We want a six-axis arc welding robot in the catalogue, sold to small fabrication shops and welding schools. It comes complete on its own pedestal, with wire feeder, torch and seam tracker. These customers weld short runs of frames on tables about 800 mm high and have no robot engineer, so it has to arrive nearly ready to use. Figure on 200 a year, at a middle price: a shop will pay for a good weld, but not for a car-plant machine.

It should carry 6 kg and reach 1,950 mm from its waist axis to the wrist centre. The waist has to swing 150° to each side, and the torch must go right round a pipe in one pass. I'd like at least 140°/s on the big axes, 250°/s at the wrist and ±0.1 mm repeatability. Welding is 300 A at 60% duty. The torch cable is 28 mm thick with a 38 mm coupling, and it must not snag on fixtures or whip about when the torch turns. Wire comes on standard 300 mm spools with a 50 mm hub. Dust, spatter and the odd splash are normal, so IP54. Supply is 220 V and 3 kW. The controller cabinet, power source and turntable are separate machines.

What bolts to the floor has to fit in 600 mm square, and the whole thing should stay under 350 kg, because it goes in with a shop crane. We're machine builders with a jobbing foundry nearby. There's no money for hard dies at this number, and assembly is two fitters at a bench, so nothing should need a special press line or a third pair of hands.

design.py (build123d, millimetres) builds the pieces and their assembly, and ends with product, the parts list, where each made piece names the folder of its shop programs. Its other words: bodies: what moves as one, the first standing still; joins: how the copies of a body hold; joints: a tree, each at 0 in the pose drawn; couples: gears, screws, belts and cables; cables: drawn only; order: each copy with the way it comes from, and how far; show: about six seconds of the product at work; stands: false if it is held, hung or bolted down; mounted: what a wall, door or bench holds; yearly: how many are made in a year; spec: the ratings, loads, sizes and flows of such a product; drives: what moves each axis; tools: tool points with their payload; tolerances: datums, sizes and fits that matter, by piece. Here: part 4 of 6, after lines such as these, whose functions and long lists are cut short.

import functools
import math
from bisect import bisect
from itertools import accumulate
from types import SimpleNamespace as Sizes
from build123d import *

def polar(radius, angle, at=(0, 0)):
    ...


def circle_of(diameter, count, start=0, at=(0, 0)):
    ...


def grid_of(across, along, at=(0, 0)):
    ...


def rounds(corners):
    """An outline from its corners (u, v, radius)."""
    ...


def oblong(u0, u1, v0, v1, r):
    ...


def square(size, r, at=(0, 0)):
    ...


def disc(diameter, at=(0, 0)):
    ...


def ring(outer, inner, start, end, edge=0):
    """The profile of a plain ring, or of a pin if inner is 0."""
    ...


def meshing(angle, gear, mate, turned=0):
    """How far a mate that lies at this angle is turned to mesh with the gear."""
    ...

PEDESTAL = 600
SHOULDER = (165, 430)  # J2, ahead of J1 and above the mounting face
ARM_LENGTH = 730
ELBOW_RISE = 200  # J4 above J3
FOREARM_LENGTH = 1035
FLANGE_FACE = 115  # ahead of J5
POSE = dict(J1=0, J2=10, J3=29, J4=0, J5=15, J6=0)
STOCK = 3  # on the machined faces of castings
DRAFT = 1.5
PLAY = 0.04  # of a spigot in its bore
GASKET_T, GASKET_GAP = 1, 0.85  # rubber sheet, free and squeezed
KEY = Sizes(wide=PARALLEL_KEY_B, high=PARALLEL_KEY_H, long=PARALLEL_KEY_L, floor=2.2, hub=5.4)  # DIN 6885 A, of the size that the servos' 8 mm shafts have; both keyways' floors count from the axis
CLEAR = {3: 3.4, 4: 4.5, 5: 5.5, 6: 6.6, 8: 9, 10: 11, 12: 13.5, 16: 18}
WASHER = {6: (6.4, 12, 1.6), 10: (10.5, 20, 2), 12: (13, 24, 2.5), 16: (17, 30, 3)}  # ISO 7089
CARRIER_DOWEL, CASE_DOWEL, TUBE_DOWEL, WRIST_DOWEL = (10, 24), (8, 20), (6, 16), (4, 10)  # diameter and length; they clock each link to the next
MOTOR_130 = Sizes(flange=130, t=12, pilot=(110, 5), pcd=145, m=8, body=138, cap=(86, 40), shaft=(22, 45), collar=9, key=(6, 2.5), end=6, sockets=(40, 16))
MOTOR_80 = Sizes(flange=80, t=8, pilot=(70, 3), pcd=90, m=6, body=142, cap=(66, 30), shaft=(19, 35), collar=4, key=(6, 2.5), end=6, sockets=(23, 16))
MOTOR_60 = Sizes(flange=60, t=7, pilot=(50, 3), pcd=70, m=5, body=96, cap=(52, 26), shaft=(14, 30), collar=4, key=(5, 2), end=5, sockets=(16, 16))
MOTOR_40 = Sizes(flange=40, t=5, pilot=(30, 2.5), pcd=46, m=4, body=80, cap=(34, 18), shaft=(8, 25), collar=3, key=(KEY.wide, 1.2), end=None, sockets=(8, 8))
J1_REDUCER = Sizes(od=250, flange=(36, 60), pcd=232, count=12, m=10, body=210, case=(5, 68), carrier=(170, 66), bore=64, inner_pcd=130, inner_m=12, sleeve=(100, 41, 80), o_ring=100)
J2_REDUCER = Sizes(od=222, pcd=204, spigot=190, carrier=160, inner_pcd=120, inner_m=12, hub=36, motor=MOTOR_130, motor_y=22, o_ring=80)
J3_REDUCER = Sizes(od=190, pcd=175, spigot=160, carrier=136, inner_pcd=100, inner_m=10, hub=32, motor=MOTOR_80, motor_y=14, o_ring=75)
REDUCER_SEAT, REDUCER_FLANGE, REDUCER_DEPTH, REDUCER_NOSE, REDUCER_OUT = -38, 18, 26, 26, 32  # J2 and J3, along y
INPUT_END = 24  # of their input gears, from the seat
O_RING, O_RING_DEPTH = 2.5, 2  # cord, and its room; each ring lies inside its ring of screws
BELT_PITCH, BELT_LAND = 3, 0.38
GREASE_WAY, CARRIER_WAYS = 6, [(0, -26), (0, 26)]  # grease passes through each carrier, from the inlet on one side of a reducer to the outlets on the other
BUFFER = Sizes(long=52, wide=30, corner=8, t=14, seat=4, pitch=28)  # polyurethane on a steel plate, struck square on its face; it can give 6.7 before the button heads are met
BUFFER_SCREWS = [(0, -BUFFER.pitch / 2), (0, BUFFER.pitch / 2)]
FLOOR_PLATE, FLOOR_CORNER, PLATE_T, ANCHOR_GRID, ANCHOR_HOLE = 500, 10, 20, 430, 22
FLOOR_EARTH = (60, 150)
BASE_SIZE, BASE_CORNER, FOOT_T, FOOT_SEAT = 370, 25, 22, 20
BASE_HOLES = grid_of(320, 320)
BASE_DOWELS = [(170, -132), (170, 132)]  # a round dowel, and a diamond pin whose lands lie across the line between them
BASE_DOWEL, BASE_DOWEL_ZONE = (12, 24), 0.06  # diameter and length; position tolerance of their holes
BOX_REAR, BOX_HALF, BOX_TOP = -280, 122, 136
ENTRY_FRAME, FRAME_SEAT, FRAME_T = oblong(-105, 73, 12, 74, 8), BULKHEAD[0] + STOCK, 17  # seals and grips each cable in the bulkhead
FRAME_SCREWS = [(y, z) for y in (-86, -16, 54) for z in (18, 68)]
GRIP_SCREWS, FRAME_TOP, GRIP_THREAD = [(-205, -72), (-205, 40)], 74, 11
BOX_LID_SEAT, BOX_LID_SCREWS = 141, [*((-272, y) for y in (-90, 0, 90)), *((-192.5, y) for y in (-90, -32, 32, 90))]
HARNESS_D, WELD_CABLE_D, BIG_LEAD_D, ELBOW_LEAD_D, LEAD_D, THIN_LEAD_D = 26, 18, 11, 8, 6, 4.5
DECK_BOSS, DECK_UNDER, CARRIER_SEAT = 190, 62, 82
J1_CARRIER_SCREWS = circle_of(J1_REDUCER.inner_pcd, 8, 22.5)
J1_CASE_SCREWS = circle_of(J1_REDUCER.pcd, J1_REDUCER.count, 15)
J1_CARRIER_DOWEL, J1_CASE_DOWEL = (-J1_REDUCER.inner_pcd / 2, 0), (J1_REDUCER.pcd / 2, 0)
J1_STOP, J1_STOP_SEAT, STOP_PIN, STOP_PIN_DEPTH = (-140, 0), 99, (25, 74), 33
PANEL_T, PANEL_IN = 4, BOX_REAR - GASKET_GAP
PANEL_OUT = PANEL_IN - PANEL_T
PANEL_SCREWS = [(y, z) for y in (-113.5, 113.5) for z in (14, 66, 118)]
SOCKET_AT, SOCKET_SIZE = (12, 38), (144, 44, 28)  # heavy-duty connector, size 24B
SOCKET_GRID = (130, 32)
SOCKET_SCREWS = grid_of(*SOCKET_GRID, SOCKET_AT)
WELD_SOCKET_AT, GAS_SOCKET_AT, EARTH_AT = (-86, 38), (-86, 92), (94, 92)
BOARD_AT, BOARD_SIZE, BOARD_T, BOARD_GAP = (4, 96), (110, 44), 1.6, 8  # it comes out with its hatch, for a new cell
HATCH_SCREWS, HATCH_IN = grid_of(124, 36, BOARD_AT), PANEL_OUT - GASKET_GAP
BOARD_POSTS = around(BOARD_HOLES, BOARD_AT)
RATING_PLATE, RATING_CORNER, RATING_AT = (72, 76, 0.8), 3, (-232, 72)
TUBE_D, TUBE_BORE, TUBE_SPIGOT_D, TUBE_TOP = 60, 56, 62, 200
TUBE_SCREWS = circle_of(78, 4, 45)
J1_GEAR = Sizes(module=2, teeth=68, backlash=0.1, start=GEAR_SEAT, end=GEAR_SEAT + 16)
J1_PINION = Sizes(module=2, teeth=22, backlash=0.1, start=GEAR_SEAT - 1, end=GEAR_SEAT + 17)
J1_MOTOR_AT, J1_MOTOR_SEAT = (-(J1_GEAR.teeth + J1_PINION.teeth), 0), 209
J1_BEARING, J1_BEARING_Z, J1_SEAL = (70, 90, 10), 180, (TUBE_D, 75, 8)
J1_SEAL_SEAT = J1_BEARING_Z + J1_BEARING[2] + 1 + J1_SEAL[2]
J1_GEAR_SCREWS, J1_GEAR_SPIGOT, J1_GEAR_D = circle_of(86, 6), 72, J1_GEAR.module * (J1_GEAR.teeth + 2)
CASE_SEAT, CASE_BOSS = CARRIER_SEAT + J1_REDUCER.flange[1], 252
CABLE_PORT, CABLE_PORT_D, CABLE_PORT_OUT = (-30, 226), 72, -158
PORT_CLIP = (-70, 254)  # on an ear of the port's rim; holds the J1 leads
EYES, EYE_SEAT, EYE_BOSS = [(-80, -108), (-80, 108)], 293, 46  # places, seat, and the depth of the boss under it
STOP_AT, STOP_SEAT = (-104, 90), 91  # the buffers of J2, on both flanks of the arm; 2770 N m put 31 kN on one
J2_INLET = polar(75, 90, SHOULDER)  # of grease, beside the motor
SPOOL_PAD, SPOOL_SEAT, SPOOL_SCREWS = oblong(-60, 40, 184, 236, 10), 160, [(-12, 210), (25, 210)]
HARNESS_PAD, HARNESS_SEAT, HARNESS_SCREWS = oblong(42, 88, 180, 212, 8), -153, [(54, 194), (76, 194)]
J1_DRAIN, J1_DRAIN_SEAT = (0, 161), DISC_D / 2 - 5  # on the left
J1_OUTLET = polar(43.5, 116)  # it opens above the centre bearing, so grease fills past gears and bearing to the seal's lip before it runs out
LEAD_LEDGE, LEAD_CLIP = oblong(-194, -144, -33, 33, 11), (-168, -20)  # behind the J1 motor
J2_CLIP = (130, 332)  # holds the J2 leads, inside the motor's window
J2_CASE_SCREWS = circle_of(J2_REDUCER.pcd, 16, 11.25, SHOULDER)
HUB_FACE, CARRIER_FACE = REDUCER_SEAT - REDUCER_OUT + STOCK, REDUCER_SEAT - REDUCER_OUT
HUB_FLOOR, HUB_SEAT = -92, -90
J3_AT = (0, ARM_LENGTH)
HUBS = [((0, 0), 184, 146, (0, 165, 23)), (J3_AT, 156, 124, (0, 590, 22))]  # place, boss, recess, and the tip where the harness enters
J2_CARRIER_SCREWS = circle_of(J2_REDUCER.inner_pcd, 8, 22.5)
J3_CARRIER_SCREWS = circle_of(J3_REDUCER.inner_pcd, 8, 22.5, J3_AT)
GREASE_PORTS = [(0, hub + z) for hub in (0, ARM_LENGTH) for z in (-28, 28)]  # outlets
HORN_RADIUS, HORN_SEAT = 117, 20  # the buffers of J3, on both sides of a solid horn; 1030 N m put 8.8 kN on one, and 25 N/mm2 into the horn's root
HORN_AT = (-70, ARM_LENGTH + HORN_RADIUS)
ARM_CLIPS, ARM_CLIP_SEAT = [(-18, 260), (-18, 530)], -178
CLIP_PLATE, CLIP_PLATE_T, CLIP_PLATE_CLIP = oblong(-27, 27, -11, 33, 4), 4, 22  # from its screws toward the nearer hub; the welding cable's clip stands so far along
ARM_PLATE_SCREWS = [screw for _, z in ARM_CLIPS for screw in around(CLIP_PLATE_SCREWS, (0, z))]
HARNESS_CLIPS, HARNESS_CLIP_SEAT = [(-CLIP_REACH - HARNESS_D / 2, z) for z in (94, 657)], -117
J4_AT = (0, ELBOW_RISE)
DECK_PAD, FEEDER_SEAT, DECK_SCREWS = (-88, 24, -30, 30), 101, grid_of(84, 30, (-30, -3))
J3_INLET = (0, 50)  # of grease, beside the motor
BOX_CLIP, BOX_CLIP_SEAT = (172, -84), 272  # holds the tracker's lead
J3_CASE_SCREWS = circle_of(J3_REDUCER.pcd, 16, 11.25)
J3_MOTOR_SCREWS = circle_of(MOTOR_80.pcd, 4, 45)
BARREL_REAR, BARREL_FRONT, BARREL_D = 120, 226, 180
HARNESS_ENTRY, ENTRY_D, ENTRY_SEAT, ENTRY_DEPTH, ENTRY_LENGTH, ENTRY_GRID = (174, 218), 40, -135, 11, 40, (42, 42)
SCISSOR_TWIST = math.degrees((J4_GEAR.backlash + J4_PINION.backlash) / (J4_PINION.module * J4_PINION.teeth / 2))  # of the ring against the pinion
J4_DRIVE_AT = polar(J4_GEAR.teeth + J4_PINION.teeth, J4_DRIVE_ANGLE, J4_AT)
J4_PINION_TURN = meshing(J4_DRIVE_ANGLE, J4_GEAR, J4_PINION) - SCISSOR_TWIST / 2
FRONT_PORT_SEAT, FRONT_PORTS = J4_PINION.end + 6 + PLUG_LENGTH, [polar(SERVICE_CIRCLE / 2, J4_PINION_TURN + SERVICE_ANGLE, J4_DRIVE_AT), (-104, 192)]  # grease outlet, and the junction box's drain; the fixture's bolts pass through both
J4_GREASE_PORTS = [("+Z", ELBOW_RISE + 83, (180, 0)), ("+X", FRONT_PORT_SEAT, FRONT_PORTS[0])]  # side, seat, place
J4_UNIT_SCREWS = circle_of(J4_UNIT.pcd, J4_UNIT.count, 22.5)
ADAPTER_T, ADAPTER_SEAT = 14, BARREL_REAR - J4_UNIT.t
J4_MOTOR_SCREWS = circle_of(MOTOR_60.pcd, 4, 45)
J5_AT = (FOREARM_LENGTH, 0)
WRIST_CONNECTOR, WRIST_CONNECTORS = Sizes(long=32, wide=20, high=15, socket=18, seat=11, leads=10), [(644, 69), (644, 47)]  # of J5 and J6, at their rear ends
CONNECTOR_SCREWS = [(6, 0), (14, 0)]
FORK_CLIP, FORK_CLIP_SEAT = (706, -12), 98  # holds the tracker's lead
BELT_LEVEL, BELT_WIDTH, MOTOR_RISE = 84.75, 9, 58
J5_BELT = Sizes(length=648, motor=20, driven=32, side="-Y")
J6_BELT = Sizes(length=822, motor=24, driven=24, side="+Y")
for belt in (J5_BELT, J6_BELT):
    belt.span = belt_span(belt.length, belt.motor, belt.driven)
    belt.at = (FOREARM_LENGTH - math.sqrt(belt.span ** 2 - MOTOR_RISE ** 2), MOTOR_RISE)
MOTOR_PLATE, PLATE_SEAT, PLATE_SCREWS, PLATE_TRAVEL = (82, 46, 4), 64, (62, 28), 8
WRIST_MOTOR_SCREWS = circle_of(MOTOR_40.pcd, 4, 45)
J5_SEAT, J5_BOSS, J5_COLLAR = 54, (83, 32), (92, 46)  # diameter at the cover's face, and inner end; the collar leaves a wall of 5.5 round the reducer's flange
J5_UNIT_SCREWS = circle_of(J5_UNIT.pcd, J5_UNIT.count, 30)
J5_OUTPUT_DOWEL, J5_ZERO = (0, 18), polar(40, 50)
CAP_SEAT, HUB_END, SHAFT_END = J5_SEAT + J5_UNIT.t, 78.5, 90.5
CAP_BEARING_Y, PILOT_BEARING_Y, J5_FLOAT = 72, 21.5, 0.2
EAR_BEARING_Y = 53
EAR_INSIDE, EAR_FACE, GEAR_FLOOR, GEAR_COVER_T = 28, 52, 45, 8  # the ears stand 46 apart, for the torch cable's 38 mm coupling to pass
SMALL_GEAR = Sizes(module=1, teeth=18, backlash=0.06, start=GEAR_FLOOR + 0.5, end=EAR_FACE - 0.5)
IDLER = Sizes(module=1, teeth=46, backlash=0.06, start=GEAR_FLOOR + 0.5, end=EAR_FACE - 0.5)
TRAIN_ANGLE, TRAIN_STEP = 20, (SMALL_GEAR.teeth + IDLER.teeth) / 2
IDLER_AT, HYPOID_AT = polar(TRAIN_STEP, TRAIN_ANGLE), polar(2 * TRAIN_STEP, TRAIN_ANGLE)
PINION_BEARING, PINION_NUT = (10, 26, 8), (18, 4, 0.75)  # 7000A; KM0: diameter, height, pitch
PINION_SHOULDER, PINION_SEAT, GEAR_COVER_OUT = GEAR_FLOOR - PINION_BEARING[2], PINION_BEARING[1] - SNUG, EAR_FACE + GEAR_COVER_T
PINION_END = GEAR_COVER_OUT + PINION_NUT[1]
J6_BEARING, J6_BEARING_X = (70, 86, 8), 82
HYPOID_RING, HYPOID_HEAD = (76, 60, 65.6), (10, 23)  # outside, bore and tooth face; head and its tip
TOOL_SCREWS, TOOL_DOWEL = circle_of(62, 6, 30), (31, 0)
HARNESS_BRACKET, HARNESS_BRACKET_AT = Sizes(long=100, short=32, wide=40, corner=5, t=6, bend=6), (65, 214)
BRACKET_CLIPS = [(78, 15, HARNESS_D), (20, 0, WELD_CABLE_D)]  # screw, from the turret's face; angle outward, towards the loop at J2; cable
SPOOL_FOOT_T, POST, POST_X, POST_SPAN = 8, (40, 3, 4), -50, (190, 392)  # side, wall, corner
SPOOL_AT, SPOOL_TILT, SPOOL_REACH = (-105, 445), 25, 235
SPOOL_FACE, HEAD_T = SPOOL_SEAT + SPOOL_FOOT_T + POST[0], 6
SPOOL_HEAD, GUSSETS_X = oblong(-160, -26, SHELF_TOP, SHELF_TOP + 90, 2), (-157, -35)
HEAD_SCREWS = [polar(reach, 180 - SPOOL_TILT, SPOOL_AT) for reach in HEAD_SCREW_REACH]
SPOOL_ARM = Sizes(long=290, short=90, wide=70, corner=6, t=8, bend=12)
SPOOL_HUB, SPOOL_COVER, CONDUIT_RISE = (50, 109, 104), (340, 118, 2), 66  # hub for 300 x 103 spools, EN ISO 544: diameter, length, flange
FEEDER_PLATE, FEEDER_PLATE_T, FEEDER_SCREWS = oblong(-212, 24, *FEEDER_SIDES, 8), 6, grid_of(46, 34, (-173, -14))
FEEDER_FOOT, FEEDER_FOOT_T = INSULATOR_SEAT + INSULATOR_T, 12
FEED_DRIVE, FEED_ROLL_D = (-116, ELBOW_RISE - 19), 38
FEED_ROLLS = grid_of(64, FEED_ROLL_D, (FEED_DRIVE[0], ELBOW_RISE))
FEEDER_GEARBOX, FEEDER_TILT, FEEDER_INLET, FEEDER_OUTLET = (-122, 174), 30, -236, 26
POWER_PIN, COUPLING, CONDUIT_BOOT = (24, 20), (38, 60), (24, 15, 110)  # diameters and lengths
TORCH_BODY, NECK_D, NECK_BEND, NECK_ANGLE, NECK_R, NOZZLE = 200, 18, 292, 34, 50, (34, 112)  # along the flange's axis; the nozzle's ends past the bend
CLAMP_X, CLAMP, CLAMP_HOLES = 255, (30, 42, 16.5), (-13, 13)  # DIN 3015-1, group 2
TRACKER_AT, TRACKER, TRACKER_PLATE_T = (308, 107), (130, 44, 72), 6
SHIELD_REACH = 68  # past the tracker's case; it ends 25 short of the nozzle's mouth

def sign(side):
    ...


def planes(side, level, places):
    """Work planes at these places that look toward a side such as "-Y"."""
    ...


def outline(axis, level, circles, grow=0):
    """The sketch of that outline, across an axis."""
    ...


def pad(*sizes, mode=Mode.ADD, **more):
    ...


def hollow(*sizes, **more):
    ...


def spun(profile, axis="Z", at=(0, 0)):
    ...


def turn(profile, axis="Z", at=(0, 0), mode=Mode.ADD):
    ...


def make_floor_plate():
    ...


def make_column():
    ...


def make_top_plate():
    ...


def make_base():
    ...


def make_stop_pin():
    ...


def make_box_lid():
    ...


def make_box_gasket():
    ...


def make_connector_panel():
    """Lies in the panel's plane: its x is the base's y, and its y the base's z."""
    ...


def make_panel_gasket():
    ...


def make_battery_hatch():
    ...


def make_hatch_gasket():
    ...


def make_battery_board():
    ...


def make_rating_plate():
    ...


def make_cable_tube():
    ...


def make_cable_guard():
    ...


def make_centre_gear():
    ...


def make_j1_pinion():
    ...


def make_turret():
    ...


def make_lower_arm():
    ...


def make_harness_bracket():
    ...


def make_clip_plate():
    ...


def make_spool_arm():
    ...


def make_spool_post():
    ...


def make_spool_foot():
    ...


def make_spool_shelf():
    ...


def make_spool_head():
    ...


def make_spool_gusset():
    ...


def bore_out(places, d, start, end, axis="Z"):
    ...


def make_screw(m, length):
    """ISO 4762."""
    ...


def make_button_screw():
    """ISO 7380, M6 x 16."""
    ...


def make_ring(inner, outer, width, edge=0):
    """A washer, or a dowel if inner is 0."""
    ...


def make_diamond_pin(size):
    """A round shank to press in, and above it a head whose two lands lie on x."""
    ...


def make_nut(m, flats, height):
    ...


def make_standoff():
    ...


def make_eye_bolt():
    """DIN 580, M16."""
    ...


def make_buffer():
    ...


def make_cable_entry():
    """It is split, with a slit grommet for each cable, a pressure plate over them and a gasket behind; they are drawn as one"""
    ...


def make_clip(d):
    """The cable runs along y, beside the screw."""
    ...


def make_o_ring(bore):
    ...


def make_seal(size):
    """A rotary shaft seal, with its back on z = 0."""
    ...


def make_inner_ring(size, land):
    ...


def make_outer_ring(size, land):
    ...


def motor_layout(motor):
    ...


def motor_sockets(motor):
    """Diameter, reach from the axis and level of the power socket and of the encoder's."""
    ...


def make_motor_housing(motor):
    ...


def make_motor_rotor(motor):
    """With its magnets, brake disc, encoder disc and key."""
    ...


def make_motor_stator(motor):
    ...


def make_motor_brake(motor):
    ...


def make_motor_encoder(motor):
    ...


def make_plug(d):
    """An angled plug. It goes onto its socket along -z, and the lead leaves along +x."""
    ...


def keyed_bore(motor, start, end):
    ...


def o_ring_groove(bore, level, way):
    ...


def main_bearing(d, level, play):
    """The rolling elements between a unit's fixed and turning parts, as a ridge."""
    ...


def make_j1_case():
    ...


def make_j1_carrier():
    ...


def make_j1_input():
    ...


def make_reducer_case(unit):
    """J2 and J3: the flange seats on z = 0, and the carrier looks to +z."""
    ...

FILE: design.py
def make_reducer_carrier(unit):
    with BuildPart() as carrier:
        turn([(unit.hub + 0.2, -REDUCER_DEPTH), (unit.carrier, -REDUCER_DEPTH), *main_bearing(unit.carrier, -16, 0), *main_bearing(unit.carrier, 16, 0), (unit.carrier - PLAY, REDUCER_NOSE),
              (unit.carrier - PLAY, REDUCER_OUT, 1), (70, REDUCER_OUT), (70, REDUCER_NOSE - 2), (unit.hub + 0.2, REDUCER_NOSE - 2)])
        bore_out(circle_of(unit.inner_pcd, 8, 22.5), unit.inner_m, REDUCER_OUT, REDUCER_OUT - 24)
        bore_out([(0, unit.inner_pcd / 2)], CARRIER_DOWEL[0], REDUCER_OUT, REDUCER_OUT - CARRIER_DOWEL[1] / 2 - 1)
        bore_out(CARRIER_WAYS, GREASE_WAY, -REDUCER_DEPTH, REDUCER_OUT)
        o_ring_groove(unit.o_ring, REDUCER_OUT, -1)
    return carrier.part


def make_input_gear(unit):
    flange = REDUCER_SEAT - unit.motor_y
    start, end = flange + unit.motor.collar, flange + unit.motor.shaft[1] + 0.5
    with BuildPart() as gear:
        turn([(CLEAR[6], start), (unit.hub, start, 0.5), (unit.hub, end + 4, 2), (18, end + 4), (18, INPUT_END - 12), (22, INPUT_END - 12), (22, INPUT_END, 0.5), (CLEAR[6], INPUT_END)])
        keyed_bore(unit.motor, start, end)
    return gear.part


def make_circular_spline(unit):
    """Strain wave units: the flange seats on z = 0, and the output looks to +z."""
    d, length = unit.body
    with BuildPart() as housing:
        turn([(unit.bore, length), (d - PLAY, length, 0.5), (d - PLAY, 0), (unit.od, 0), (unit.od, -unit.t), (unit.bore, -unit.t), (unit.bore, -0.7 * unit.t), (unit.bore - 3.9, -0.7 * unit.t), (unit.bore - 3.9, 0), (unit.bore, 0),
              *main_bearing(unit.bore - 0.1, length - 3.5, 0.1)])
        bore_out(J4_UNIT_SCREWS if unit.motor else J5_UNIT_SCREWS, CLEAR[4], 0, -unit.t)
    return housing.part


def make_flexspline(unit):
    cup, floor, length = unit.bore - 4, unit.output - unit.boss, unit.body[1]
    with BuildPart() as output:
        turn([(cup - 1.2, -0.7 * unit.t), (cup, -0.7 * unit.t), (cup, floor), (unit.bore - 0.1, floor), *main_bearing(unit.bore - 0.1, length - 3.5, 0), (unit.bore - 1 - PLAY, length), (unit.bore - 1 - PLAY, unit.output, 0.5),
              (20 if unit.motor else 10, unit.output), (20 if unit.motor else 10, floor), (cup - 1.2, floor)])
        bore_out(circle_of(unit.inner_pcd, 6), unit.inner_m if unit.motor else CLEAR[unit.inner_m], unit.output, floor + 2 * bool(unit.motor))
        if not unit.motor:
            bore_out([(J5_OUTPUT_DOWEL[0], -J5_OUTPUT_DOWEL[1])], WRIST_DOWEL[0], unit.output, unit.output - WRIST_DOWEL[1] / 2 - 1)
    return output.part


def make_wave_generator(unit):
    with BuildPart() as generator:
        turn([(unit.shaft, unit.hub[0]), (unit.shaft + 10, unit.hub[0]), (unit.shaft + 10, -5), (unit.bore - 5.3, -5, 0.5), (unit.bore - 5.3, 0, 0.5), (unit.shaft + 10, 0), (unit.shaft + 10, unit.hub[1]), (unit.shaft, unit.hub[1])])
        if unit.motor:
            keyed_bore(unit.motor, *unit.hub)
    return generator.part


# Ring and pinion are bought as a lapped, open set, and run in the wrist's own bearings; their teeth are not drawn
def make_hypoid_ring():
    outer, bore, face = HYPOID_RING
    with BuildPart() as gear:
        turn([(bore + 3, face), (outer, face), (outer, face + 8), (74, face + 8), (74, J6_BEARING_X), (bore, J6_BEARING_X), (bore, face + 2), (bore + 3, face + 2)])
    return gear.part


def make_hypoid_pinion():
    d, tip = HYPOID_HEAD
    with BuildPart() as pinion:
        turn([(0, tip), (d, tip, 1), (d, PINION_SHOULDER - 2), (13, PINION_SHOULDER - 2), (13, PINION_SHOULDER), (PINION_BEARING[0], PINION_SHOULDER), (PINION_BEARING[0], PINION_END, 0.3), (0, PINION_END)])
    return pinion.part


# ---------------------------------------------------------------- bought: belts and pulleys, HTD 3M
def pitch_radius(teeth):
    return teeth * BELT_PITCH / (2 * math.pi)


@functools.cache
def make_pulley(teeth):
    """A groove and the keyway lie on +x, and the set screw's hole on -x."""
    r, half = pitch_radius(teeth) - BELT_LAND, BELT_WIDTH / 2 + 0.25
    with BuildPart() as pulley:
        pad("Z", -half, half, disc(2 * r))
        bore_out(circle_of(2 * r - 0.7, teeth), 2, -half, half)
        for way in (-1, 1):
            pad("Z", way * half, way * (half + 1), disc(2 * r + 3.5))
        pad("Z", -half - 1, HUB_END - BELT_LEVEL, disc(10.4))
        bore_out([(0, 0)], 8, -10, 10)
        hollow("Z", -10, 10, oblong(0, KEY.hub, -KEY.wide / 2, KEY.wide / 2, 0.1))
        bore_out([(0, 0)], 3, 0, -r, "X")
    return pulley.part


def belt_lay(belt):
    """Slope and length of the straight runs, and how far each pulley is turned to take the teeth."""
    small, large = pitch_radius(belt.motor), pitch_radius(belt.driven)
    slope = math.asin((large - small) / belt.span)
    run, top = belt.span * math.cos(slope), 90 + math.degrees(slope)
    return Sizes(slope=slope, run=run, radii=(small, large), motor=top, driven=top - math.degrees(-run % BELT_PITCH / large))


def make_belt(belt):
    """The motor's pulley lies on the origin, and the driven one on +x."""
    lay = belt_lay(belt)
    (small, large), top = lay.radii, 90 + math.degrees(lay.slope)
    wrap = large * (math.pi + 2 * lay.slope)

    def along(s, height):
        if s < lay.run:
            return polar(s, top - 90, polar(small + height, top))
        if s < lay.run + wrap:
            return polar(large + height, top - math.degrees((s - lay.run) / large), (belt.span, 0))
        if s < 2 * lay.run + wrap:
            return polar(s - lay.run - wrap, 270 - top, polar(large + height, -top, (belt.span, 0)))
        return polar(small + height, -top - math.degrees((s - 2 * lay.run - wrap) / small))

    teeth = [along((k * BELT_PITCH + s) % belt.length, -BELT_LAND - depth) for k in range(belt.length // BELT_PITCH) for s, depth in ((-0.85, 0), (-0.5, 1.1), (0.5, 1.1), (0.85, 0))]
    with BuildPart() as loop:
        with BuildSketch(Plane.XY.offset(-BELT_WIDTH / 2)):
            add(outline("Z", 0, [(0, 0, small + 0.8), (belt.span, 0, large + 0.8)]))
            Polygon(*teeth[::-1], align=None, mode=Mode.SUBTRACT)
        extrude(amount=BELT_WIDTH)
    return loop.part


# ---------------------------------------------------------------- bought: connectors; the panel's face is z = 0
def make_main_socket():
    length, width, height = SOCKET_SIZE
    with BuildPart() as socket:
        pad("Z", 0, 4, oblong(-length / 2, length / 2, -width / 2, width / 2, 4))
        pad("Z", 4, height, oblong(-60, 60, -21.5, 21.5, 5))
        pad("Z", 0, -14, oblong(-52, 52, -16, 16, 2))
        pad("Z", height, height + 12, oblong(-54, 54, -17, 17, 2))
        for x in (-45, 45):  # locking pins
            pad("Y", -25, 25, disc(6, (x, height - 9)))
        bore_out(grid_of(*SOCKET_GRID), CLEAR[4], 0, 4)
    return socket.part


def make_main_plug():
    height = SOCKET_SIZE[2]
    with BuildPart() as plug:
        pad("Z", height, height + 72, oblong(-60, 60, -21.5, 21.5, 5), 2, 5)
        hollow("Z", height, height + 12, oblong(-54, 54, -17, 17, 2))
        turn([(0, 0), (36, 0), (36, -34), (30, -34), (30, -46, 3), (0, -46)], "Y", (0, height + 46))
        for x in (-45, 45):  # levers
            for y in (-1, 1):
                pad("Y", 22 * y, 25 * y, [(x, height - 9, 6), (x, height + 22, 8)])
                pad("Y", 19 * y, 22 * y, disc(8, (x, height + 22)))
            bore_out([(x, height - 9)], 6.1, -26, 26, "Y")
    return plug.part


def make_harness_connector():
    with BuildPart() as connector:
        turn([(0, -ENTRY_DEPTH), (ENTRY_D - 0.2, -ENTRY_DEPTH, 1), (ENTRY_D - 0.2, 8), (46, 8, 1), (46, 24, 1), (38, 24), (34, ENTRY_LENGTH, 1), (0, ENTRY_LENGTH)])
        pad("Z", 0, 3, square(52, 5))
        bore_out(grid_of(*ENTRY_GRID), CLEAR[4], 0, 3)
    return connector.part


@functools.cache
def make_wrist_connector():
    """The socket is screwed down on z = 0, and the motor's plug goes into it from +x."""
    size = WRIST_CONNECTOR
    with BuildPart() as connector:
        pad("X", 0, size.socket, oblong(-size.wide / 2, size.wide / 2, 0, size.high, 1.5))
        pad("X", size.socket, size.long, oblong(0.5 - size.wide / 2, size.wide / 2 - 0.5, 2, size.high - 2, 1.5))
        pad("X", size.socket, size.long - 3, oblong(-3, 3, size.high - 3, size.high, 0.5))  # latch
        bore_out(CONNECTOR_SCREWS, CLEAR[3], 0, size.high)
        bore_out(CONNECTOR_SCREWS, 6, size.seat, size.high)
    return connector.part


def make_bulkhead(d, head, length, grip):
    """A socket or coupling whose thread of diameter d goes through a panel."""
    with BuildPart() as socket:
        turn([(0, -grip), (d, -grip, 1), (d, 0), (head, 0), (head, 6, 1), (0.8 * head, 6), (0.8 * head, length, 0.15 * head), (0, length)])
    return socket.part


# ---------------------------------------------------------------- bought: spool holder, feeder, torch and tracker
def make_spool_cover():
    d, depth, wall = SPOOL_COVER
    with BuildPart() as cover:
        turn([(13.5, 0), (d, 0, 8), (d, depth, 8), (d - 28, depth), (d - 28, depth - wall), (d - 2 * wall, depth - wall, 7), (d - 2 * wall, wall, 7), (13.5, wall)])
        hollow("X", d / 2 - 20, d / 2, oblong(-64, 64, depth / 2 - 30, depth / 2 + 30, 10))  # the wire's way out
    return cover.part


def make_spool_hub():
    d, length, flange = SPOOL_HUB
    with BuildPart() as hub:
        turn([(12, 0), (flange, 0), (flange, 5, 1), (d, 5), (d, length), (d + 18, length), (d + 18, length + 9, 2), (0, length + 9), (0, 26), (12, 26)])
        pad("Z", 5, 24, disc(9, (44.5, 0)))  # drive pin
    return hub.part


def make_conduit_coupling():
    with BuildPart() as coupling:
        turn([(0, -16), (16, -16, 1), (16, 0), (28, 0), (28, 8, 1), (CONDUIT_BOOT[0], 8), (CONDUIT_BOOT[0], 24), (CONDUIT_BOOT[1], CONDUIT_BOOT[2]), (0, CONDUIT_BOOT[2])])
    return coupling.part


def make_feeder_frame():
    with BuildPart() as frame:
        pad("Z", FEEDER_FOOT, FEEDER_FOOT + FEEDER_FOOT_T, oblong(-206, -100, -39, 24, 5))
        pad("Y", 12, 24, rounds([(-200, FEEDER_FOOT + 4, 3), (-106, FEEDER_FOOT + 4, 3), (-80, 150, 15), (-28, 156, 8), (-28, 254, 8), (-200, 254, 8)]))
        for x in (-188, FEED_DRIVE[0], -44):  # wire guides
            pad("Y", -10, 12, oblong(x - 9, x + 9, ELBOW_RISE + 1 - 10 * (x != FEED_DRIVE[0]), ELBOW_RISE + 9, 2))
        turn([(0, FEEDER_INLET - CONDUIT_BOOT[2]), (CONDUIT_BOOT[1], FEEDER_INLET - CONDUIT_BOOT[2]), (CONDUIT_BOOT[0], FEEDER_INLET), (CONDUIT_BOOT[0], -214, 2), (17, -214), (17, -190), (0, -190)], "X", J4_AT)
        turn([(0, -40), (16, -40), (16, -26), (42, -26, 2), (42, 4), (50, 4, 1), (50, FEEDER_OUTLET, 1), (POWER_PIN[0], FEEDER_OUTLET), (POWER_PIN[0], FEEDER_OUTLET - POWER_PIN[1] - 3),
              (0, FEEDER_OUTLET - POWER_PIN[1] - 3)], "X", J4_AT)  # torch connection
        pad("Y", -44, 0, disc(16, (-10, ELBOW_RISE)))  # welding current stud
        for x, _ in FEED_ROLLS[:2]:  # pressure arms
            pad("Y", -12, 12, oblong(x - 26, x + 26, 241, 253, 3))
            turn([(0, 253), (9, 253), (9, 267), (17, 267), (17, 289), (25, 291), (25, 303, 2), (0, 303)], "Z", (x - 14, 0))  # and their knobs
        for at in FEED_ROLLS:
            pad("Y", -10, 12, disc(10, at))
        bore_out(FEEDER_SCREWS, 6, FEEDER_FOOT, FEEDER_FOOT + FEEDER_FOOT_T)
    return frame.part


def make_rotary_coupling():
    """The torch cable's rear end turns in it without end; its rotor and slip rings are not drawn"""
    (pin, reach), (d, length) = POWER_PIN, COUPLING
    with BuildPart() as coupling:
        turn([(0, -reach), (pin, -reach, 1), (pin, 0), (d, 0, 1), (d, length - 12), (32, length), (0, length)])
    return coupling.part


def make_feeder_motor():
    can = Location((FEEDER_GEARBOX[0], 66, FEEDER_GEARBOX[1]), (0, -FEEDER_TILT, 0))
    with BuildPart() as motor:
        pad("Y", 24, 98, disc(92, FEEDER_GEARBOX), 0, 8)
        pad("Y", 98, 104, disc(36, FEEDER_GEARBOX), 0, 2)
        add(can * spun([(0, -46), (36, -46, 3), (36, 30), (60, 30, 2), (60, 46), (68, 46), (68, 176, 3), (26, 176), (26, 184, 2), (0, 184)], "X", (0, 30)))
    return motor.part


def make_feed_rolls():
    with BuildPart() as rolls:
        for at in FEED_ROLLS:
            turn(ring(FEED_ROLL_D - 0.2, 10, -8, 8, 1), "Y", at)
            turn(ring(FEED_ROLL_D + 2, 10, 8, 12), "Y", at)  # their gears
        pad("Y", 10, 12, disc(FEED_ROLL_D, FEED_DRIVE))
    return rolls.part


def make_torch_flange():
    with BuildPart() as flange:
        turn([(44, -3), (50 - PLAY, -3, 0.5), (50 - PLAY, 0), (74, 0), (74, 24), (70, 24), (70, 14), (44, 14)])
        bore_out(TOOL_SCREWS, CLEAR[4], 0, 14)
        bore_out(TOOL_SCREWS, 7.5, 9, 14)
        bore_out([TOOL_DOWEL], 4, 0, 6)
    return flange.part


def make_collision_sensor():
    with BuildPart() as sensor:
        turn([(44, 15), (70, 15), (70, 24), (76, 24, 1), (76, 70, 1), (44, 70)])
    return sensor.part


def make_sensor_nose():
    with BuildPart() as nose:
        turn([(44, 70), (74, 70), (74, 84, 2), (58, 84), (58, 116, 1), (44, 116)])
    return nose.part


def make_torch_body():
    with BuildPart() as holder:
        turn([(0, 100), (44, 100), (44, 116), (56, 116, 1), (54, 158), (42, 168), (38, TORCH_BODY - 14), (28, TORCH_BODY), (NECK_D, TORCH_BODY), (NECK_D, TORCH_BODY - 14), (0, TORCH_BODY - 14)])
    return holder.part


def make_torch_neck():
    """Along the flange's axis x; it bends toward -z."""
    with BuildPart() as neck:
        with BuildLine(Plane.XZ) as path:
            FilletPolyline((TORCH_BODY - 14, 0), (NECK_BEND, 0), polar(NOZZLE[0] + 12, -NECK_ANGLE, (NECK_BEND, 0)), radius=NECK_R)
        with BuildSketch(Plane.YZ.offset(TORCH_BODY - 14)):
            Circle(NECK_D / 2)
        sweep(path=path.line)
    return neck.part


def make_gas_nozzle():
    start, end = NOZZLE
    with BuildPart() as nozzle:
        turn([(NECK_D, start), (23, start, 1), (23, end - 24), (18, end), (15, end), (NECK_D, end - 24)])
    return nozzle.part


def make_contact_tip():
    start, end = NOZZLE
    with BuildPart() as tip:
        turn([(1.2, start + 12), (NECK_D, start + 12), (NECK_D, start + 18), (12, start + 22), (12, end - 30), (8, end - 28), (8, end - 6), (4, end - 1), (1.2, end - 1)])
    return tip.part


@functools.cache
def make_clamp_half():
    """The neck runs along x; the halves stop short of each other."""
    length, width, height = CLAMP
    with BuildPart() as half:
        pad("Z", 0.5, height, oblong(-length / 2, length / 2, -width / 2, width / 2, 2))
        bore_out([(0, 0)], NECK_D, -length, length, "X")
        bore_out([(0, y) for y in CLAMP_HOLES], CLEAR[6], 0, height)
    return half.part


def make_tracker():
    """It looks along +x; its right side lies on y = 0."""
    length, width, depth = TRACKER
    with BuildPart() as tracker:
        pad("X", -length / 2, length / 2, oblong(0, width, -depth / 2, depth / 2, 6))
        bore_out([(x, -20) for x in (-14, 14)], 6, 0, 12, "Y")
    return tracker.part


def make_tracker_nose():
    length, width, depth = TRACKER
    with BuildPart() as nose:
        pad("X", length / 2, length / 2 + 14, oblong(0, width, -depth / 2, depth / 2, 6), 0, 2)
        hollow("X", length / 2 + 11, length / 2 + 14, oblong(10, width - 10, -6, depth / 2 - 8, 3))  # window
        pad("Z", -16, -19, rounds([(length / 2 + 10, 4, 1), (length / 2 + SHIELD_REACH, 12, 3), (length / 2 + SHIELD_REACH, width - 12, 3), (length / 2 + 10, width - 4, 1)]))  # spatter shield
    return nose.part


def make_tracker_socket():
    with BuildPart() as socket:
        turn([(0, 0), (18, 0), (18, 6), (15, 6), (15, 24), (9, 32), (0, 32)])
    return socket.part


# ---------------------------------------------------------------- where the links and their units stand
BASE = Pos(0, 0, PEDESTAL) * Rot(0, 0, -90)
TURRET = BASE * Rot(0, 0, POSE["J1"])
ARM = TURRET * Pos(SHOULDER[0], 0, SHOULDER[1]) * Rot(0, POSE["J2"], 0)
ELBOW = ARM * Pos(0, 0, ARM_LENGTH) * Rot(0, POSE["J3"], 0)
FORE = ELBOW * Pos(0, 0, ELBOW_RISE) * Rot(POSE["J4"], 0, 0)
WRIST = FORE * Pos(FOREARM_LENGTH, 0, 0) * Rot(0, POSE["J5"], 0)
TOOL = WRIST * Rot(POSE["J6"], 0, 0)


def on(frame, side, level=0, at=(0, 0), turned=0):
    """A place in a link whose z looks to one side."""
    return frame * Location(planes(side, level, [at])[0]) * Rot(0, 0, turned)


def all_on(frame, side, level, places):
    return [on(frame, side, level, at) for at in places]


def beyond(place, end):
    """Where an O-ring lies between the end of a spigot and the floor of its bore."""
    return place * Pos(0, 0, end + math.copysign(O_RING_DEPTH / 2, end))


def astride(frame, side, level, at, size, turned=0):
    """Where a dowel lies that stands half on each side of a joint."""
    return on(frame, side, level - sign(side) * size[1] / 2, at, turned)


def belt_place(belt):
    return on(FORE, belt.side, sign(belt.side) * BELT_LEVEL, belt.at, sign(belt.side) * math.degrees(math.asin(MOTOR_RISE / belt.span)))


def plug_places(place, motor, way):
    return [place * Location(Plane((reach, 0, z), x_dir=(0, way, 0), z_dir=(1, 0, 0))) for _, reach, z in motor_sockets(motor)]


TOOL_FACE = on(TOOL, "+X", FLANGE_FACE)
J1_PINION_TURN = meshing(180, J1_GEAR, J1_PINION)
J4_PINION_PLACE, SCISSOR_PLACE = (on(ELBOW, "+X", 0, J4_DRIVE_AT, J4_PINION_TURN + twist) for twist in (0, SCISSOR_TWIST))
J6_INPUT_TURN = math.degrees(math.asin(MOTOR_RISE / J6_BELT.span)) + belt_lay(J6_BELT).driven - POSE["J5"]
IDLER_TURN = meshing(-TRAIN_ANGLE, SMALL_GEAR, IDLER, J6_INPUT_TURN)
J6_GEAR_TURN = meshing(-TRAIN_ANGLE, IDLER, SMALL_GEAR, IDLER_TURN)
J1_UNIT_PLACE = BASE * Pos(0, 0, CARRIER_SEAT)
J2_UNIT_PLACE, J3_UNIT_PLACE = on(TURRET, "-Y", REDUCER_SEAT, SHOULDER), on(ELBOW, "-Y", REDUCER_SEAT)
J3_CARRIER_PLACE = on(ARM, "-Y", REDUCER_SEAT, J3_AT)
J2_CARRIER_PLACE = on(ARM, "-Y", REDUCER_SEAT)
J4_UNIT_PLACE, J5_UNIT_PLACE = on(ELBOW, "+X", BARREL_REAR, J4_DRIVE_AT), on(FORE, "+Y", -J5_SEAT, J5_AT)
BELTS = (J5_BELT, J6_BELT)
MOTORS = {MOTOR_130.flange: [on(TURRET, "-Z", J1_MOTOR_SEAT, J1_MOTOR_AT, 180), on(TURRET, "-Y", J2_REDUCER.motor_y, SHOULDER, 180)],
          MOTOR_80.flange: [on(ELBOW, "-Y", J3_REDUCER.motor_y)],
          MOTOR_60.flange: [on(ELBOW, "+X", ADAPTER_SEAT - ADAPTER_T, J4_DRIVE_AT)],
          MOTOR_40.flange: [on(FORE, belt.side, sign(belt.side) * PLATE_SEAT, belt.at, turned) for belt, turned in zip(BELTS, (180, 0))]}
PLUGS = [plug_places(*motor) for motor in zip(MOTORS[130] + MOTORS[80] + MOTORS[60], (MOTOR_130, MOTOR_130, MOTOR_80, MOTOR_60), (1, 1, 1, -1))]  # J1 to J4: power, encoder
PULLEYS = [(belt_place(belt) * Rot(0, 0, belt_lay(belt).motor), belt_place(belt) * Pos(belt.span, 0, 0) * Rot(0, 0, belt_lay(belt).driven)) for belt in BELTS]
ROTORS = {**MOTORS, MOTOR_130.flange: [on(TURRET, "-Z", J1_MOTOR_SEAT, J1_MOTOR_AT, -J1_PINION_TURN), on(TURRET, "-Y", J2_REDUCER.motor_y, SHOULDER)],
          MOTOR_40.flange: [pulley * Pos(0, 0, PLATE_SEAT - BELT_LEVEL) for pulley, _ in PULLEYS]}

SMALL_BEARINGS = [on(FORE, "-Y", -CAP_BEARING_Y, J5_AT), *(on(FORE, "+Y", level, J5_AT) for level in (EAR_BEARING_Y, HUB_END - 5)), on(WRIST, "+Y", GEAR_FLOOR + 1, IDLER_AT)]
PINION_BEARINGS = [on(WRIST, "+Y", level, HYPOID_AT) for level in (PINION_SHOULDER, EAR_FACE)]
BUFFERS = [on(ARM, side, sign(side) * seat, at, turned) for seat, at, turned in ((STOP_SEAT, STOP_AT, 0), (HORN_SEAT, HORN_AT, 90)) for side in ("+X", "-X")]
CARRIER_DOWELS = [astride(BASE, "+Z", CARRIER_SEAT, J1_CARRIER_DOWEL, CARRIER_DOWEL, 90),
                  *(astride(ARM, "+Y", CARRIER_FACE, polar(unit.inner_pcd / 2, 90, at), CARRIER_DOWEL) for unit, (at, *_) in zip((J2_REDUCER, J3_REDUCER), HUBS))]
CASE_DOWELS = [astride(TURRET, "-Z", CASE_SEAT, J1_CASE_DOWEL, CASE_DOWEL, 90), *(astride(place, "+Z", 0, (0, unit.pcd / 2), CASE_DOWEL) for place, unit in ((J2_UNIT_PLACE, J2_REDUCER), (J3_UNIT_PLACE, J3_REDUCER)))]
AT_THE_REAR, IN_THE_WINDOW, AT_THE_PORT = on(TURRET, "+Z", J1_MOTOR_SEAT, LEAD_CLIP, 180), on(TURRET, "+Y", J2_REDUCER.motor_y, J2_CLIP, 90), on(TURRET, "-Y", CABLE_PORT_OUT, PORT_CLIP, -90)
CLIPS = [(AT_THE_REAR, WELD_CABLE_D),
         *((on(TURRET, "+Z", HARNESS_BRACKET_AT[1], (HARNESS_BRACKET_AT[0], HARNESS_SEAT - distance), -90 - outward), d) for distance, outward, d in BRACKET_CLIPS),
         (on(ELBOW, "+Z", BOX_CLIP_SEAT, BOX_CLIP, 90), LEAD_D), (on(FORE, "+Z", FORK_CLIP_SEAT, FORK_CLIP, 90), LEAD_D),
         *((on(ARM, "-Y", ARM_CLIP_SEAT - CLIP_PLATE_T, (x, z + way * CLIP_PLATE_CLIP)), WELD_CABLE_D) for (x, z), way in zip(ARM_CLIPS, (-1, 1))),
         (IN_THE_WINDOW, WELD_CABLE_D), (AT_THE_PORT, WELD_CABLE_D), *((place, HARNESS_D) for place in all_on(ARM, "-Y", HARNESS_CLIP_SEAT, HARNESS_CLIPS))]
GREASE_PLUGS = [on(TURRET, "+Z", J1_MOTOR_SEAT, J1_OUTLET), on(TURRET, "+Y", J1_DRAIN_SEAT, J1_DRAIN), *all_on(ARM, "-Y", HUB_FLOOR, GREASE_PORTS), *(on(ELBOW, *port) for port in J4_GREASE_PORTS),
                on(TURRET, "+Y", J2_REDUCER.motor_y, J2_INLET), on(ELBOW, "+Y", J3_REDUCER.motor_y, J3_INLET), on(ELBOW, "+X", FRONT_PORT_SEAT, FRONT_PORTS[1])]
FEEDER_BUSHES = all_on(ELBOW, "-Z", FEEDER_SEAT, FEEDER_SCREWS)
SPOOL_ARM_PLACE = on(TURRET, "+Y", SPOOL_FACE, polar(SPOOL_REACH, 180 - SPOOL_TILT, SPOOL_AT), 180 + SPOOL_TILT)
CONDUIT_HOLDER = on(SPOOL_ARM_PLACE, "+X", 0, (0, CONDUIT_RISE))
NOZZLE_PLACE = on(TOOL * Pos(FLANGE_FACE + NECK_BEND, 0, 0) * Rot(0, NECK_ANGLE, 0), "+X")
TORCH = TOOL * Pos(FLANGE_FACE, 0, 0)
TRACKER_PLACE = TORCH * Pos(TRACKER_AT[0], -CLAMP[2], TRACKER_AT[1]) * Rot(0, NECK_ANGLE, 0)
TRACKER_SOCKET = on(TRACKER_PLACE, "-X", -TRACKER[0] / 2, (TRACKER[1] / 2, 0))
RATING_PLACE = on(BASE * Pos(0, BOX_HALF + 2, -STOCK) * Rot(DRAFT, 0, 0), "+Y", 0, RATING_AT)

if __name__ == "__main__":
    assembly = Compound(children=[
        Pos(0, 0, 0) * make_floor_plate(),  # Floor plate-1
        Pos(0, 0, PLATE_T) * make_column(),  # Column-1
        BASE * Pos(0, 0, -PLATE_T) * make_top_plate(),  # Top plate-1
        astride(BASE, "+Z", 0, BASE_DOWELS[0], BASE_DOWEL) * make_ring(0, *BASE_DOWEL, 1),  # Base dowel-1
        astride(BASE, "+Z", 0, BASE_DOWELS[1], BASE_DOWEL) * make_diamond_pin(BASE_DOWEL),  # Base diamond pin-1
        BASE * make_base(),  # Base-1
        *[place * make_ring(*WASHER[16]) for place in all_on(BASE, "+Z", FOOT_SEAT, BASE_HOLES)],  # Base washer
        *[place * make_screw(16, 40) for place in all_on(BASE, "+Z", FOOT_SEAT + WASHER[16][2], BASE_HOLES)],  # Base screw
        RATING_PLACE * make_rating_plate(),  # Rating plate-1
        on(BASE, "+Z", J1_STOP_SEAT - STOP_PIN_DEPTH, J1_STOP) * make_stop_pin(),  # Stop pin-1
        *[place * make_buffer() for place in BUFFERS],  # Buffer
        *[place * make_button_screw() for buffer in BUFFERS for place in all_on(buffer, "+Z", BUFFER.seat, BUFFER_SCREWS)],  # Buffer screw
        *[place * make_diamond_pin(CARRIER_DOWEL) for place in CARRIER_DOWELS],  # Carrier dowel
        *[place * make_diamond_pin(CASE_DOWEL) for place in CASE_DOWELS],  # Case dowel
        on(BASE, "+X", PANEL_OUT) * make_connector_panel(),  # Connector panel-1
        on(BASE, "+X", BOX_REAR - GASKET_T) * make_panel_gasket(),  # Panel gasket-1
        BASE * make_cable_entry(),  # Cable entry-1
        *[place * make_screw(5, 25) for place in all_on(BASE, "-X", FRAME_SEAT - FRAME_T, FRAME_SCREWS)],  # Cable entry screw
        *[place * make_screw(5, 10) for place in all_on(BASE, "+Z", FRAME_TOP, GRIP_SCREWS)],  # Grip screw
        on(BASE, "+Z", BOX_LID_SEAT) * make_box_gasket(),  # Box gasket-1
        on(BASE, "+Z", BOX_LID_SEAT + GASKET_GAP) * make_box_lid(),  # Box lid-1
        *[place * make_screw(4, 12) for place in all_on(BASE, "+Z", BOX_LID_SEAT + GASKET_GAP + PANEL_T, BOX_LID_SCREWS)],  # Box lid screw
        on(BASE, "+X", HATCH_IN - PANEL_T) * make_battery_hatch(),  # Battery hatch-1
        on(BASE, "+X", PANEL_OUT - GASKET_T) * make_hatch_gasket(),  # Hatch gasket-1
        *[place * make_screw(4, 10) for place in all_on(BASE, "-X", HATCH_IN - PANEL_T, HATCH_SCREWS)],  # Hatch screw
        *[place * make_screw(5, 12) for place in all_on(BASE, "-X", PANEL_OUT, PANEL_SCREWS)],  # Panel screw
        on(BASE, "-X", PANEL_OUT, SOCKET_AT, 180) * make_main_socket(),  # Main socket-1
        on(BASE, "-X", PANEL_OUT, SOCKET_AT, 180) * make_main_plug(),  # Main plug-1
        *[place * make_screw(4, 8) for place in all_on(BASE, "-X", PANEL_OUT - 4, SOCKET_SCREWS)],  # Socket screw
        on(BASE, "-X", PANEL_OUT, WELD_SOCKET_AT) * make_bulkhead(24, 42, 70, 26),  # Welding socket-1
        on(BASE, "+X", PANEL_IN, WELD_SOCKET_AT) * make_nut(24, 32, 8),  # Welding socket nut-1
        on(BASE, "-X", PANEL_OUT, GAS_SOCKET_AT) * make_bulkhead(14, 19, 30, 18),  # Gas coupling-1
        on(BASE, "+X", PANEL_IN, GAS_SOCKET_AT) * make_nut(14, 19, 5),  # Gas coupling nut-1
        *[place * make_bulkhead(6, 13, 10, 12) for place in (on(BASE, "-X", PANEL_OUT, EARTH_AT), Pos(*FLOOR_EARTH, PLATE_T))],  # Earth stud
        on(BASE, "+X", PANEL_IN, EARTH_AT) * make_nut(6, 10, 5),  # Earth stud nut-1
        *[place * make_standoff() for place in all_on(BASE, "+X", HATCH_IN, BOARD_POSTS)],  # Standoff
        on(BASE, "+X", HATCH_IN + BOARD_GAP, BOARD_AT) * make_battery_board(),  # Battery board-1
        *[place * make_screw(3, 6) for place in all_on(BASE, "+X", HATCH_IN + BOARD_GAP + BOARD_T, BOARD_POSTS)],  # Board screw
        BASE * make_cable_tube(),  # Cable tube-1
        on(BASE, "+Z", DECK_UNDER + O_RING_DEPTH / 2) * make_o_ring(TUBE_SPIGOT_D),  # Cable tube O-ring-1
        *[place * make_screw(5, 12) for place in all_on(BASE, "-Z", DECK_UNDER - 5, TUBE_SCREWS)],  # Cable tube screw
        J1_UNIT_PLACE * make_j1_case(),  # J1 reducer case-1
        J1_UNIT_PLACE * make_j1_carrier(),  # J1 reducer carrier-1
        J1_UNIT_PLACE * make_j1_input(),  # J1 reducer input-1
        J1_UNIT_PLACE * Pos(0, 0, O_RING_DEPTH / 2) * make_o_ring(J1_REDUCER.o_ring),  # J1 carrier O-ring-1
        beyond(J1_UNIT_PLACE, J1_REDUCER.case[1]) * make_o_ring(J1_REDUCER.body - 2 * O_RING),  # J1 case O-ring-1
        *[place * make_screw(12, 40) for place in all_on(BASE, "-Z", DECK_UNDER, J1_CARRIER_SCREWS)],  # J1 carrier screw
        *[place * make_screw(10, 40) for place in all_on(TURRET, "-Z", CARRIER_SEAT + J1_REDUCER.flange[0], J1_CASE_SCREWS)],  # J1 case screw
        TURRET * make_centre_gear(),  # Centre gear-1
        *[place * make_screw(5, 20) for place in all_on(TURRET, "+Z", J1_GEAR.end - 6, J1_GEAR_SCREWS)],  # Centre gear screw
        on(TURRET, "+Z", J1_BEARING_Z) * make_inner_ring(J1_BEARING, 77),  # Centre bearing inner ring-1
        on(TURRET, "+Z", J1_BEARING_Z) * make_outer_ring(J1_BEARING, 77),  # Centre bearing outer ring-1
        on(TURRET, "-Z", J1_SEAL_SEAT) * make_seal(J1_SEAL),  # J1 seal-1
        TURRET * make_turret(),  # Turret-1
        TURRET * make_cable_guard(),  # Cable guard-1
        *[place * make_eye_bolt() for place in all_on(TURRET, "+Z", EYE_SEAT, EYES)],  # Eye bolt
        *[place * make_motor_housing(MOTOR_130) for place in MOTORS[130]],  # Servo 130 housing
        *[place * make_motor_stator(MOTOR_130) for place in MOTORS[130]],  # Servo 130 stator
        *[place * make_motor_brake(MOTOR_130) for place in MOTORS[130]],  # Servo 130 brake
        *[place * make_motor_encoder(MOTOR_130) for place in MOTORS[130]],  # Servo 130 encoder
        *[place * make_motor_rotor(MOTOR_130) for place in ROTORS[130]],  # Servo 130 rotor
        *[place * Pos(0, 0, z) * make_ring(*motor_layout(MOTOR_130).bearing) for place in MOTORS[130] for z in motor_layout(MOTOR_130).bearings],  # Servo 130 bearing
        *[beyond(place, MOTOR_130.pilot[1]) * make_o_ring(MOTOR_130.pilot[0] - 2 * O_RING) for place in MOTORS[130]],  # Servo 130 O-ring
        *[place * make_motor_housing(MOTOR_80) for place in MOTORS[80]],  # Servo 80 housing
        *[place * make_motor_stator(MOTOR_80) for place in MOTORS[80]],  # Servo 80 stator
        *[place * make_motor_brake(MOTOR_80) for place in MOTORS[80]],  # Servo 80 brake
        *[place * make_motor_encoder(MOTOR_80) for place in MOTORS[80]],  # Servo 80 encoder
        *[place * make_motor_rotor(MOTOR_80) for place in ROTORS[80]],  # Servo 80 rotor
        *[place * Pos(0, 0, z) * make_ring(*motor_layout(MOTOR_80).bearing) for place in MOTORS[80] for z in motor_layout(MOTOR_80).bearings],  # Servo 80 bearing
        *[beyond(place, MOTOR_80.pilot[1]) * make_o_ring(MOTOR_80.pilot[0] - 2 * O_RING) for place in MOTORS[80]],  # Servo 80 O-ring
        *[place * make_motor_housing(MOTOR_60) for place in MOTORS[60]],  # Servo 60 housing
        *[place * make_motor_stator(MOTOR_60) for place in MOTORS[60]],  # Servo 60 stator
        *[place * make_motor_brake(MOTOR_60) for place in MOTORS[60]],  # Servo 60 brake
        *[place * make_motor_encoder(MOTOR_60) for place in MOTORS[60]],  # Servo 60 encoder
        *[place * make_motor_rotor(MOTOR_60) for place in ROTORS[60]],  # Servo 60 rotor
        *[place * Pos(0, 0, z) * make_ring(*motor_layout(MOTOR_60).bearing) for place in MOTORS[60] for z in motor_layout(MOTOR_60).bearings],  # Servo 60 bearing
        *[beyond(place, MOTOR_60.pilot[1]) * make_o_ring(MOTOR_60.pilot[0] - 2 * O_RING) for place in MOTORS[60]],  # Servo 60 O-ring
        *[place * make_motor_housing(MOTOR_40) for place in MOTORS[40]],  # Servo 40 housing
        *[place * make_motor_stator(MOTOR_40) for place in MOTORS[40]],  # Servo 40 stator
        *[place * make_motor_brake(MOTOR_40) for place in MOTORS[40]],  # Servo 40 brake
        *[place * make_motor_encoder(MOTOR_40) for place in MOTORS[40]],  # Servo 40 encoder
        *[place * make_motor_rotor(MOTOR_40) for place in ROTORS[40]],  # Servo 40 rotor
        *[place * Pos(0, 0, z) * make_ring(*motor_layout(MOTOR_40).bearing) for place in MOTORS[40] for z in motor_layout(MOTOR_40).bearings],  # Servo 40 bearing
        *[power * make_plug(MOTOR_130.sockets[0]) for power, _ in PLUGS[:2]],  # Large plug
        PLUGS[2][0] * make_plug(MOTOR_80.sockets[0]),  # Medium plug-1
        *[place * make_plug(16) for place in (PLUGS[0][1], PLUGS[1][1], PLUGS[2][1], *PLUGS[3])],  # Small plug
        *[place * make_screw(8, 25) for motor in MOTORS[130] for place in all_on(motor, "-Z", -MOTOR_130.t, circle_of(MOTOR_130.pcd, 4, 45))],  # Servo 130 screw
        *[place * make_screw(6, 20) for place in all_on(MOTORS[80][0], "-Z", -MOTOR_80.t, J3_MOTOR_SCREWS)],  # Servo 80 screw
        *[place * make_screw(5, 16) for place in all_on(MOTORS[60][0], "-Z", -MOTOR_60.t, J4_MOTOR_SCREWS)],  # Servo 60 screw
        *[place * make_screw(4, 10) for motor in MOTORS[40] for place in all_on(motor, "-Z", -MOTOR_40.t, WRIST_MOTOR_SCREWS)],  # Servo 40 screw
        on(TURRET, "+Z", 0, J1_MOTOR_AT, J1_PINION_TURN) * make_j1_pinion(),  # J1 pinion-1
        on(TURRET, "-Z", J1_PINION.start, J1_MOTOR_AT) * make_ring(6.6, 28, 2.5),  # Pinion washer-1
        on(TURRET, "-Z", J1_PINION.start - 2.5, J1_MOTOR_AT) * make_screw(6, 16),  # Pinion screw-1
        J2_UNIT_PLACE * make_reducer_case(J2_REDUCER),  # J2 reducer case-1
        J2_CARRIER_PLACE * make_reducer_carrier(J2_REDUCER),  # J2 reducer carrier-1
        J2_UNIT_PLACE * make_input_gear(J2_REDUCER),  # J2 reducer input gear-1
        J2_UNIT_PLACE * Pos(0, 0, REDUCER_OUT - O_RING_DEPTH / 2) * make_o_ring(J2_REDUCER.o_ring),  # J2 carrier O-ring-1
        beyond(J2_UNIT_PLACE, -REDUCER_DEPTH) * make_o_ring(J2_REDUCER.spigot - 2 * O_RING),  # J2 case O-ring-1
        *[place * make_screw(8, 35) for place in all_on(TURRET, "-Y", REDUCER_SEAT - REDUCER_FLANGE, J2_CASE_SCREWS)],  # J2 case screw
        *[place * make_ring(*WASHER[12]) for place in all_on(ARM, "-Y", HUB_SEAT, J2_CARRIER_SCREWS)],  # J2 carrier washer
        *[place * make_screw(12, 40) for place in all_on(ARM, "-Y", HUB_SEAT - WASHER[12][2], J2_CARRIER_SCREWS)],  # J2 carrier screw
        J3_UNIT_PLACE * make_reducer_case(J3_REDUCER),  # J3 reducer case-1
        J3_CARRIER_PLACE * make_reducer_carrier(J3_REDUCER),  # J3 reducer carrier-1
        J3_UNIT_PLACE * make_input_gear(J3_REDUCER),  # J3 reducer input gear-1
        J3_UNIT_PLACE * Pos(0, 0, REDUCER_OUT - O_RING_DEPTH / 2) * make_o_ring(J3_REDUCER.o_ring),  # J3 carrier O-ring-1
        beyond(J3_UNIT_PLACE, -REDUCER_DEPTH) * make_o_ring(J3_REDUCER.spigot - 2 * O_RING),  # J3 case O-ring-1
        *[place * make_screw(8, 35) for place in all_on(ELBOW, "-Y", REDUCER_SEAT - REDUCER_FLANGE, J3_CASE_SCREWS)],  # J3 case screw
        *[place * make_ring(*WASHER[10]) for place in all_on(ARM, "-Y", HUB_SEAT, J3_CARRIER_SCREWS)],  # J3 carrier washer
        *[place * make_screw(10, 40) for place in all_on(ARM, "-Y", HUB_SEAT - WASHER[10][2], J3_CARRIER_SCREWS)],  # J3 carrier screw
        *[place * Pos(0, 0, INPUT_END) * make_screw(6, 50) for place in (J2_UNIT_PLACE, J3_UNIT_PLACE)],  # Input gear screw
        on(TURRET, "-Z", HARNESS_BRACKET_AT[1], (HARNESS_BRACKET_AT[0], HARNESS_SEAT), -90) * make_harness_bracket(),  # Harness bracket-1
        *[place * make_screw(6, 16) for place in all_on(TURRET, "-Y", HARNESS_SEAT - HARNESS_BRACKET.t, HARNESS_SCREWS)],  # Harness bracket screw
        *[place * make_clip(d) for place, d in CLIPS if d == HARNESS_D],  # Harness clip
        *[place * make_clip(d) for place, d in CLIPS if d == WELD_CABLE_D],  # Cable clip
        *[place * make_clip(d) for place, d in CLIPS if d == LEAD_D],  # Lead clip
        *[place * Pos(0, 0, 2) * make_screw(6, 8) for place, _ in CLIPS[:-2]],  # Clip screw
        *[place * Pos(0, 0, 2) * make_screw(6, 12) for place, _ in CLIPS[-2:]],  # Arm clip screw
        *[on(ARM, "-Y", ARM_CLIP_SEAT, (0, z), turned) * make_clip_plate() for (_, z), turned in zip(ARM_CLIPS, (180, 0))],  # Clip plate
        *[place * make_screw(6, 12) for place in all_on(ARM, "-Y", ARM_CLIP_SEAT - CLIP_PLATE_T, ARM_PLATE_SCREWS)],  # Clip plate screw
        on(TURRET, "-Y", SPOOL_SEAT + SPOOL_FOOT_T) * make_spool_foot(),  # Spool foot-1
        TURRET * Pos(POST_X, SPOOL_FACE - POST[0] / 2, 0) * make_spool_post(),  # Spool post-1
        on(TURRET, "+Z", POST_SPAN[1]) * make_spool_shelf(),  # Spool shelf-1
        on(TURRET, "-Y", SPOOL_FACE) * make_spool_head(),  # Spool head-1
        *[on(TURRET, "+X", x) * make_spool_gusset() for x in GUSSETS_X],  # Spool gusset
        *[place * make_screw(8, 12) for place in all_on(TURRET, "-Y", SPOOL_FACE - HEAD_T, HEAD_SCREWS)],  # Spool head screw
        SPOOL_ARM_PLACE * make_spool_arm(),  # Spool arm-1
        *[place * make_screw(10, 25) for place in all_on(TURRET, "+Y", SPOOL_SEAT + SPOOL_FOOT_T, SPOOL_SCREWS)],  # Spool foot screw
        on(TURRET, "+Y", SPOOL_FACE + SPOOL_ARM.t, SPOOL_AT, 180 + SPOOL_TILT) * make_spool_cover(),  # Spool cover-1
        on(TURRET, "+Y", SPOOL_FACE + SPOOL_ARM.t + SPOOL_COVER[2], SPOOL_AT) * make_spool_hub(),  # Spool hub-1
        on(TURRET, "-Y", SPOOL_FACE - HEAD_T, SPOOL_AT) * make_screw(12, 30),  # Spool hub screw-1
        CONDUIT_HOLDER * make_conduit_coupling(),  # Conduit coupling-1
        CONDUIT_HOLDER * Pos(0, 0, -SPOOL_ARM.t - 6) * make_nut(16, 22, 6),  # Conduit coupling nut-1
        ARM * make_lower_arm(),  # Lower arm-1
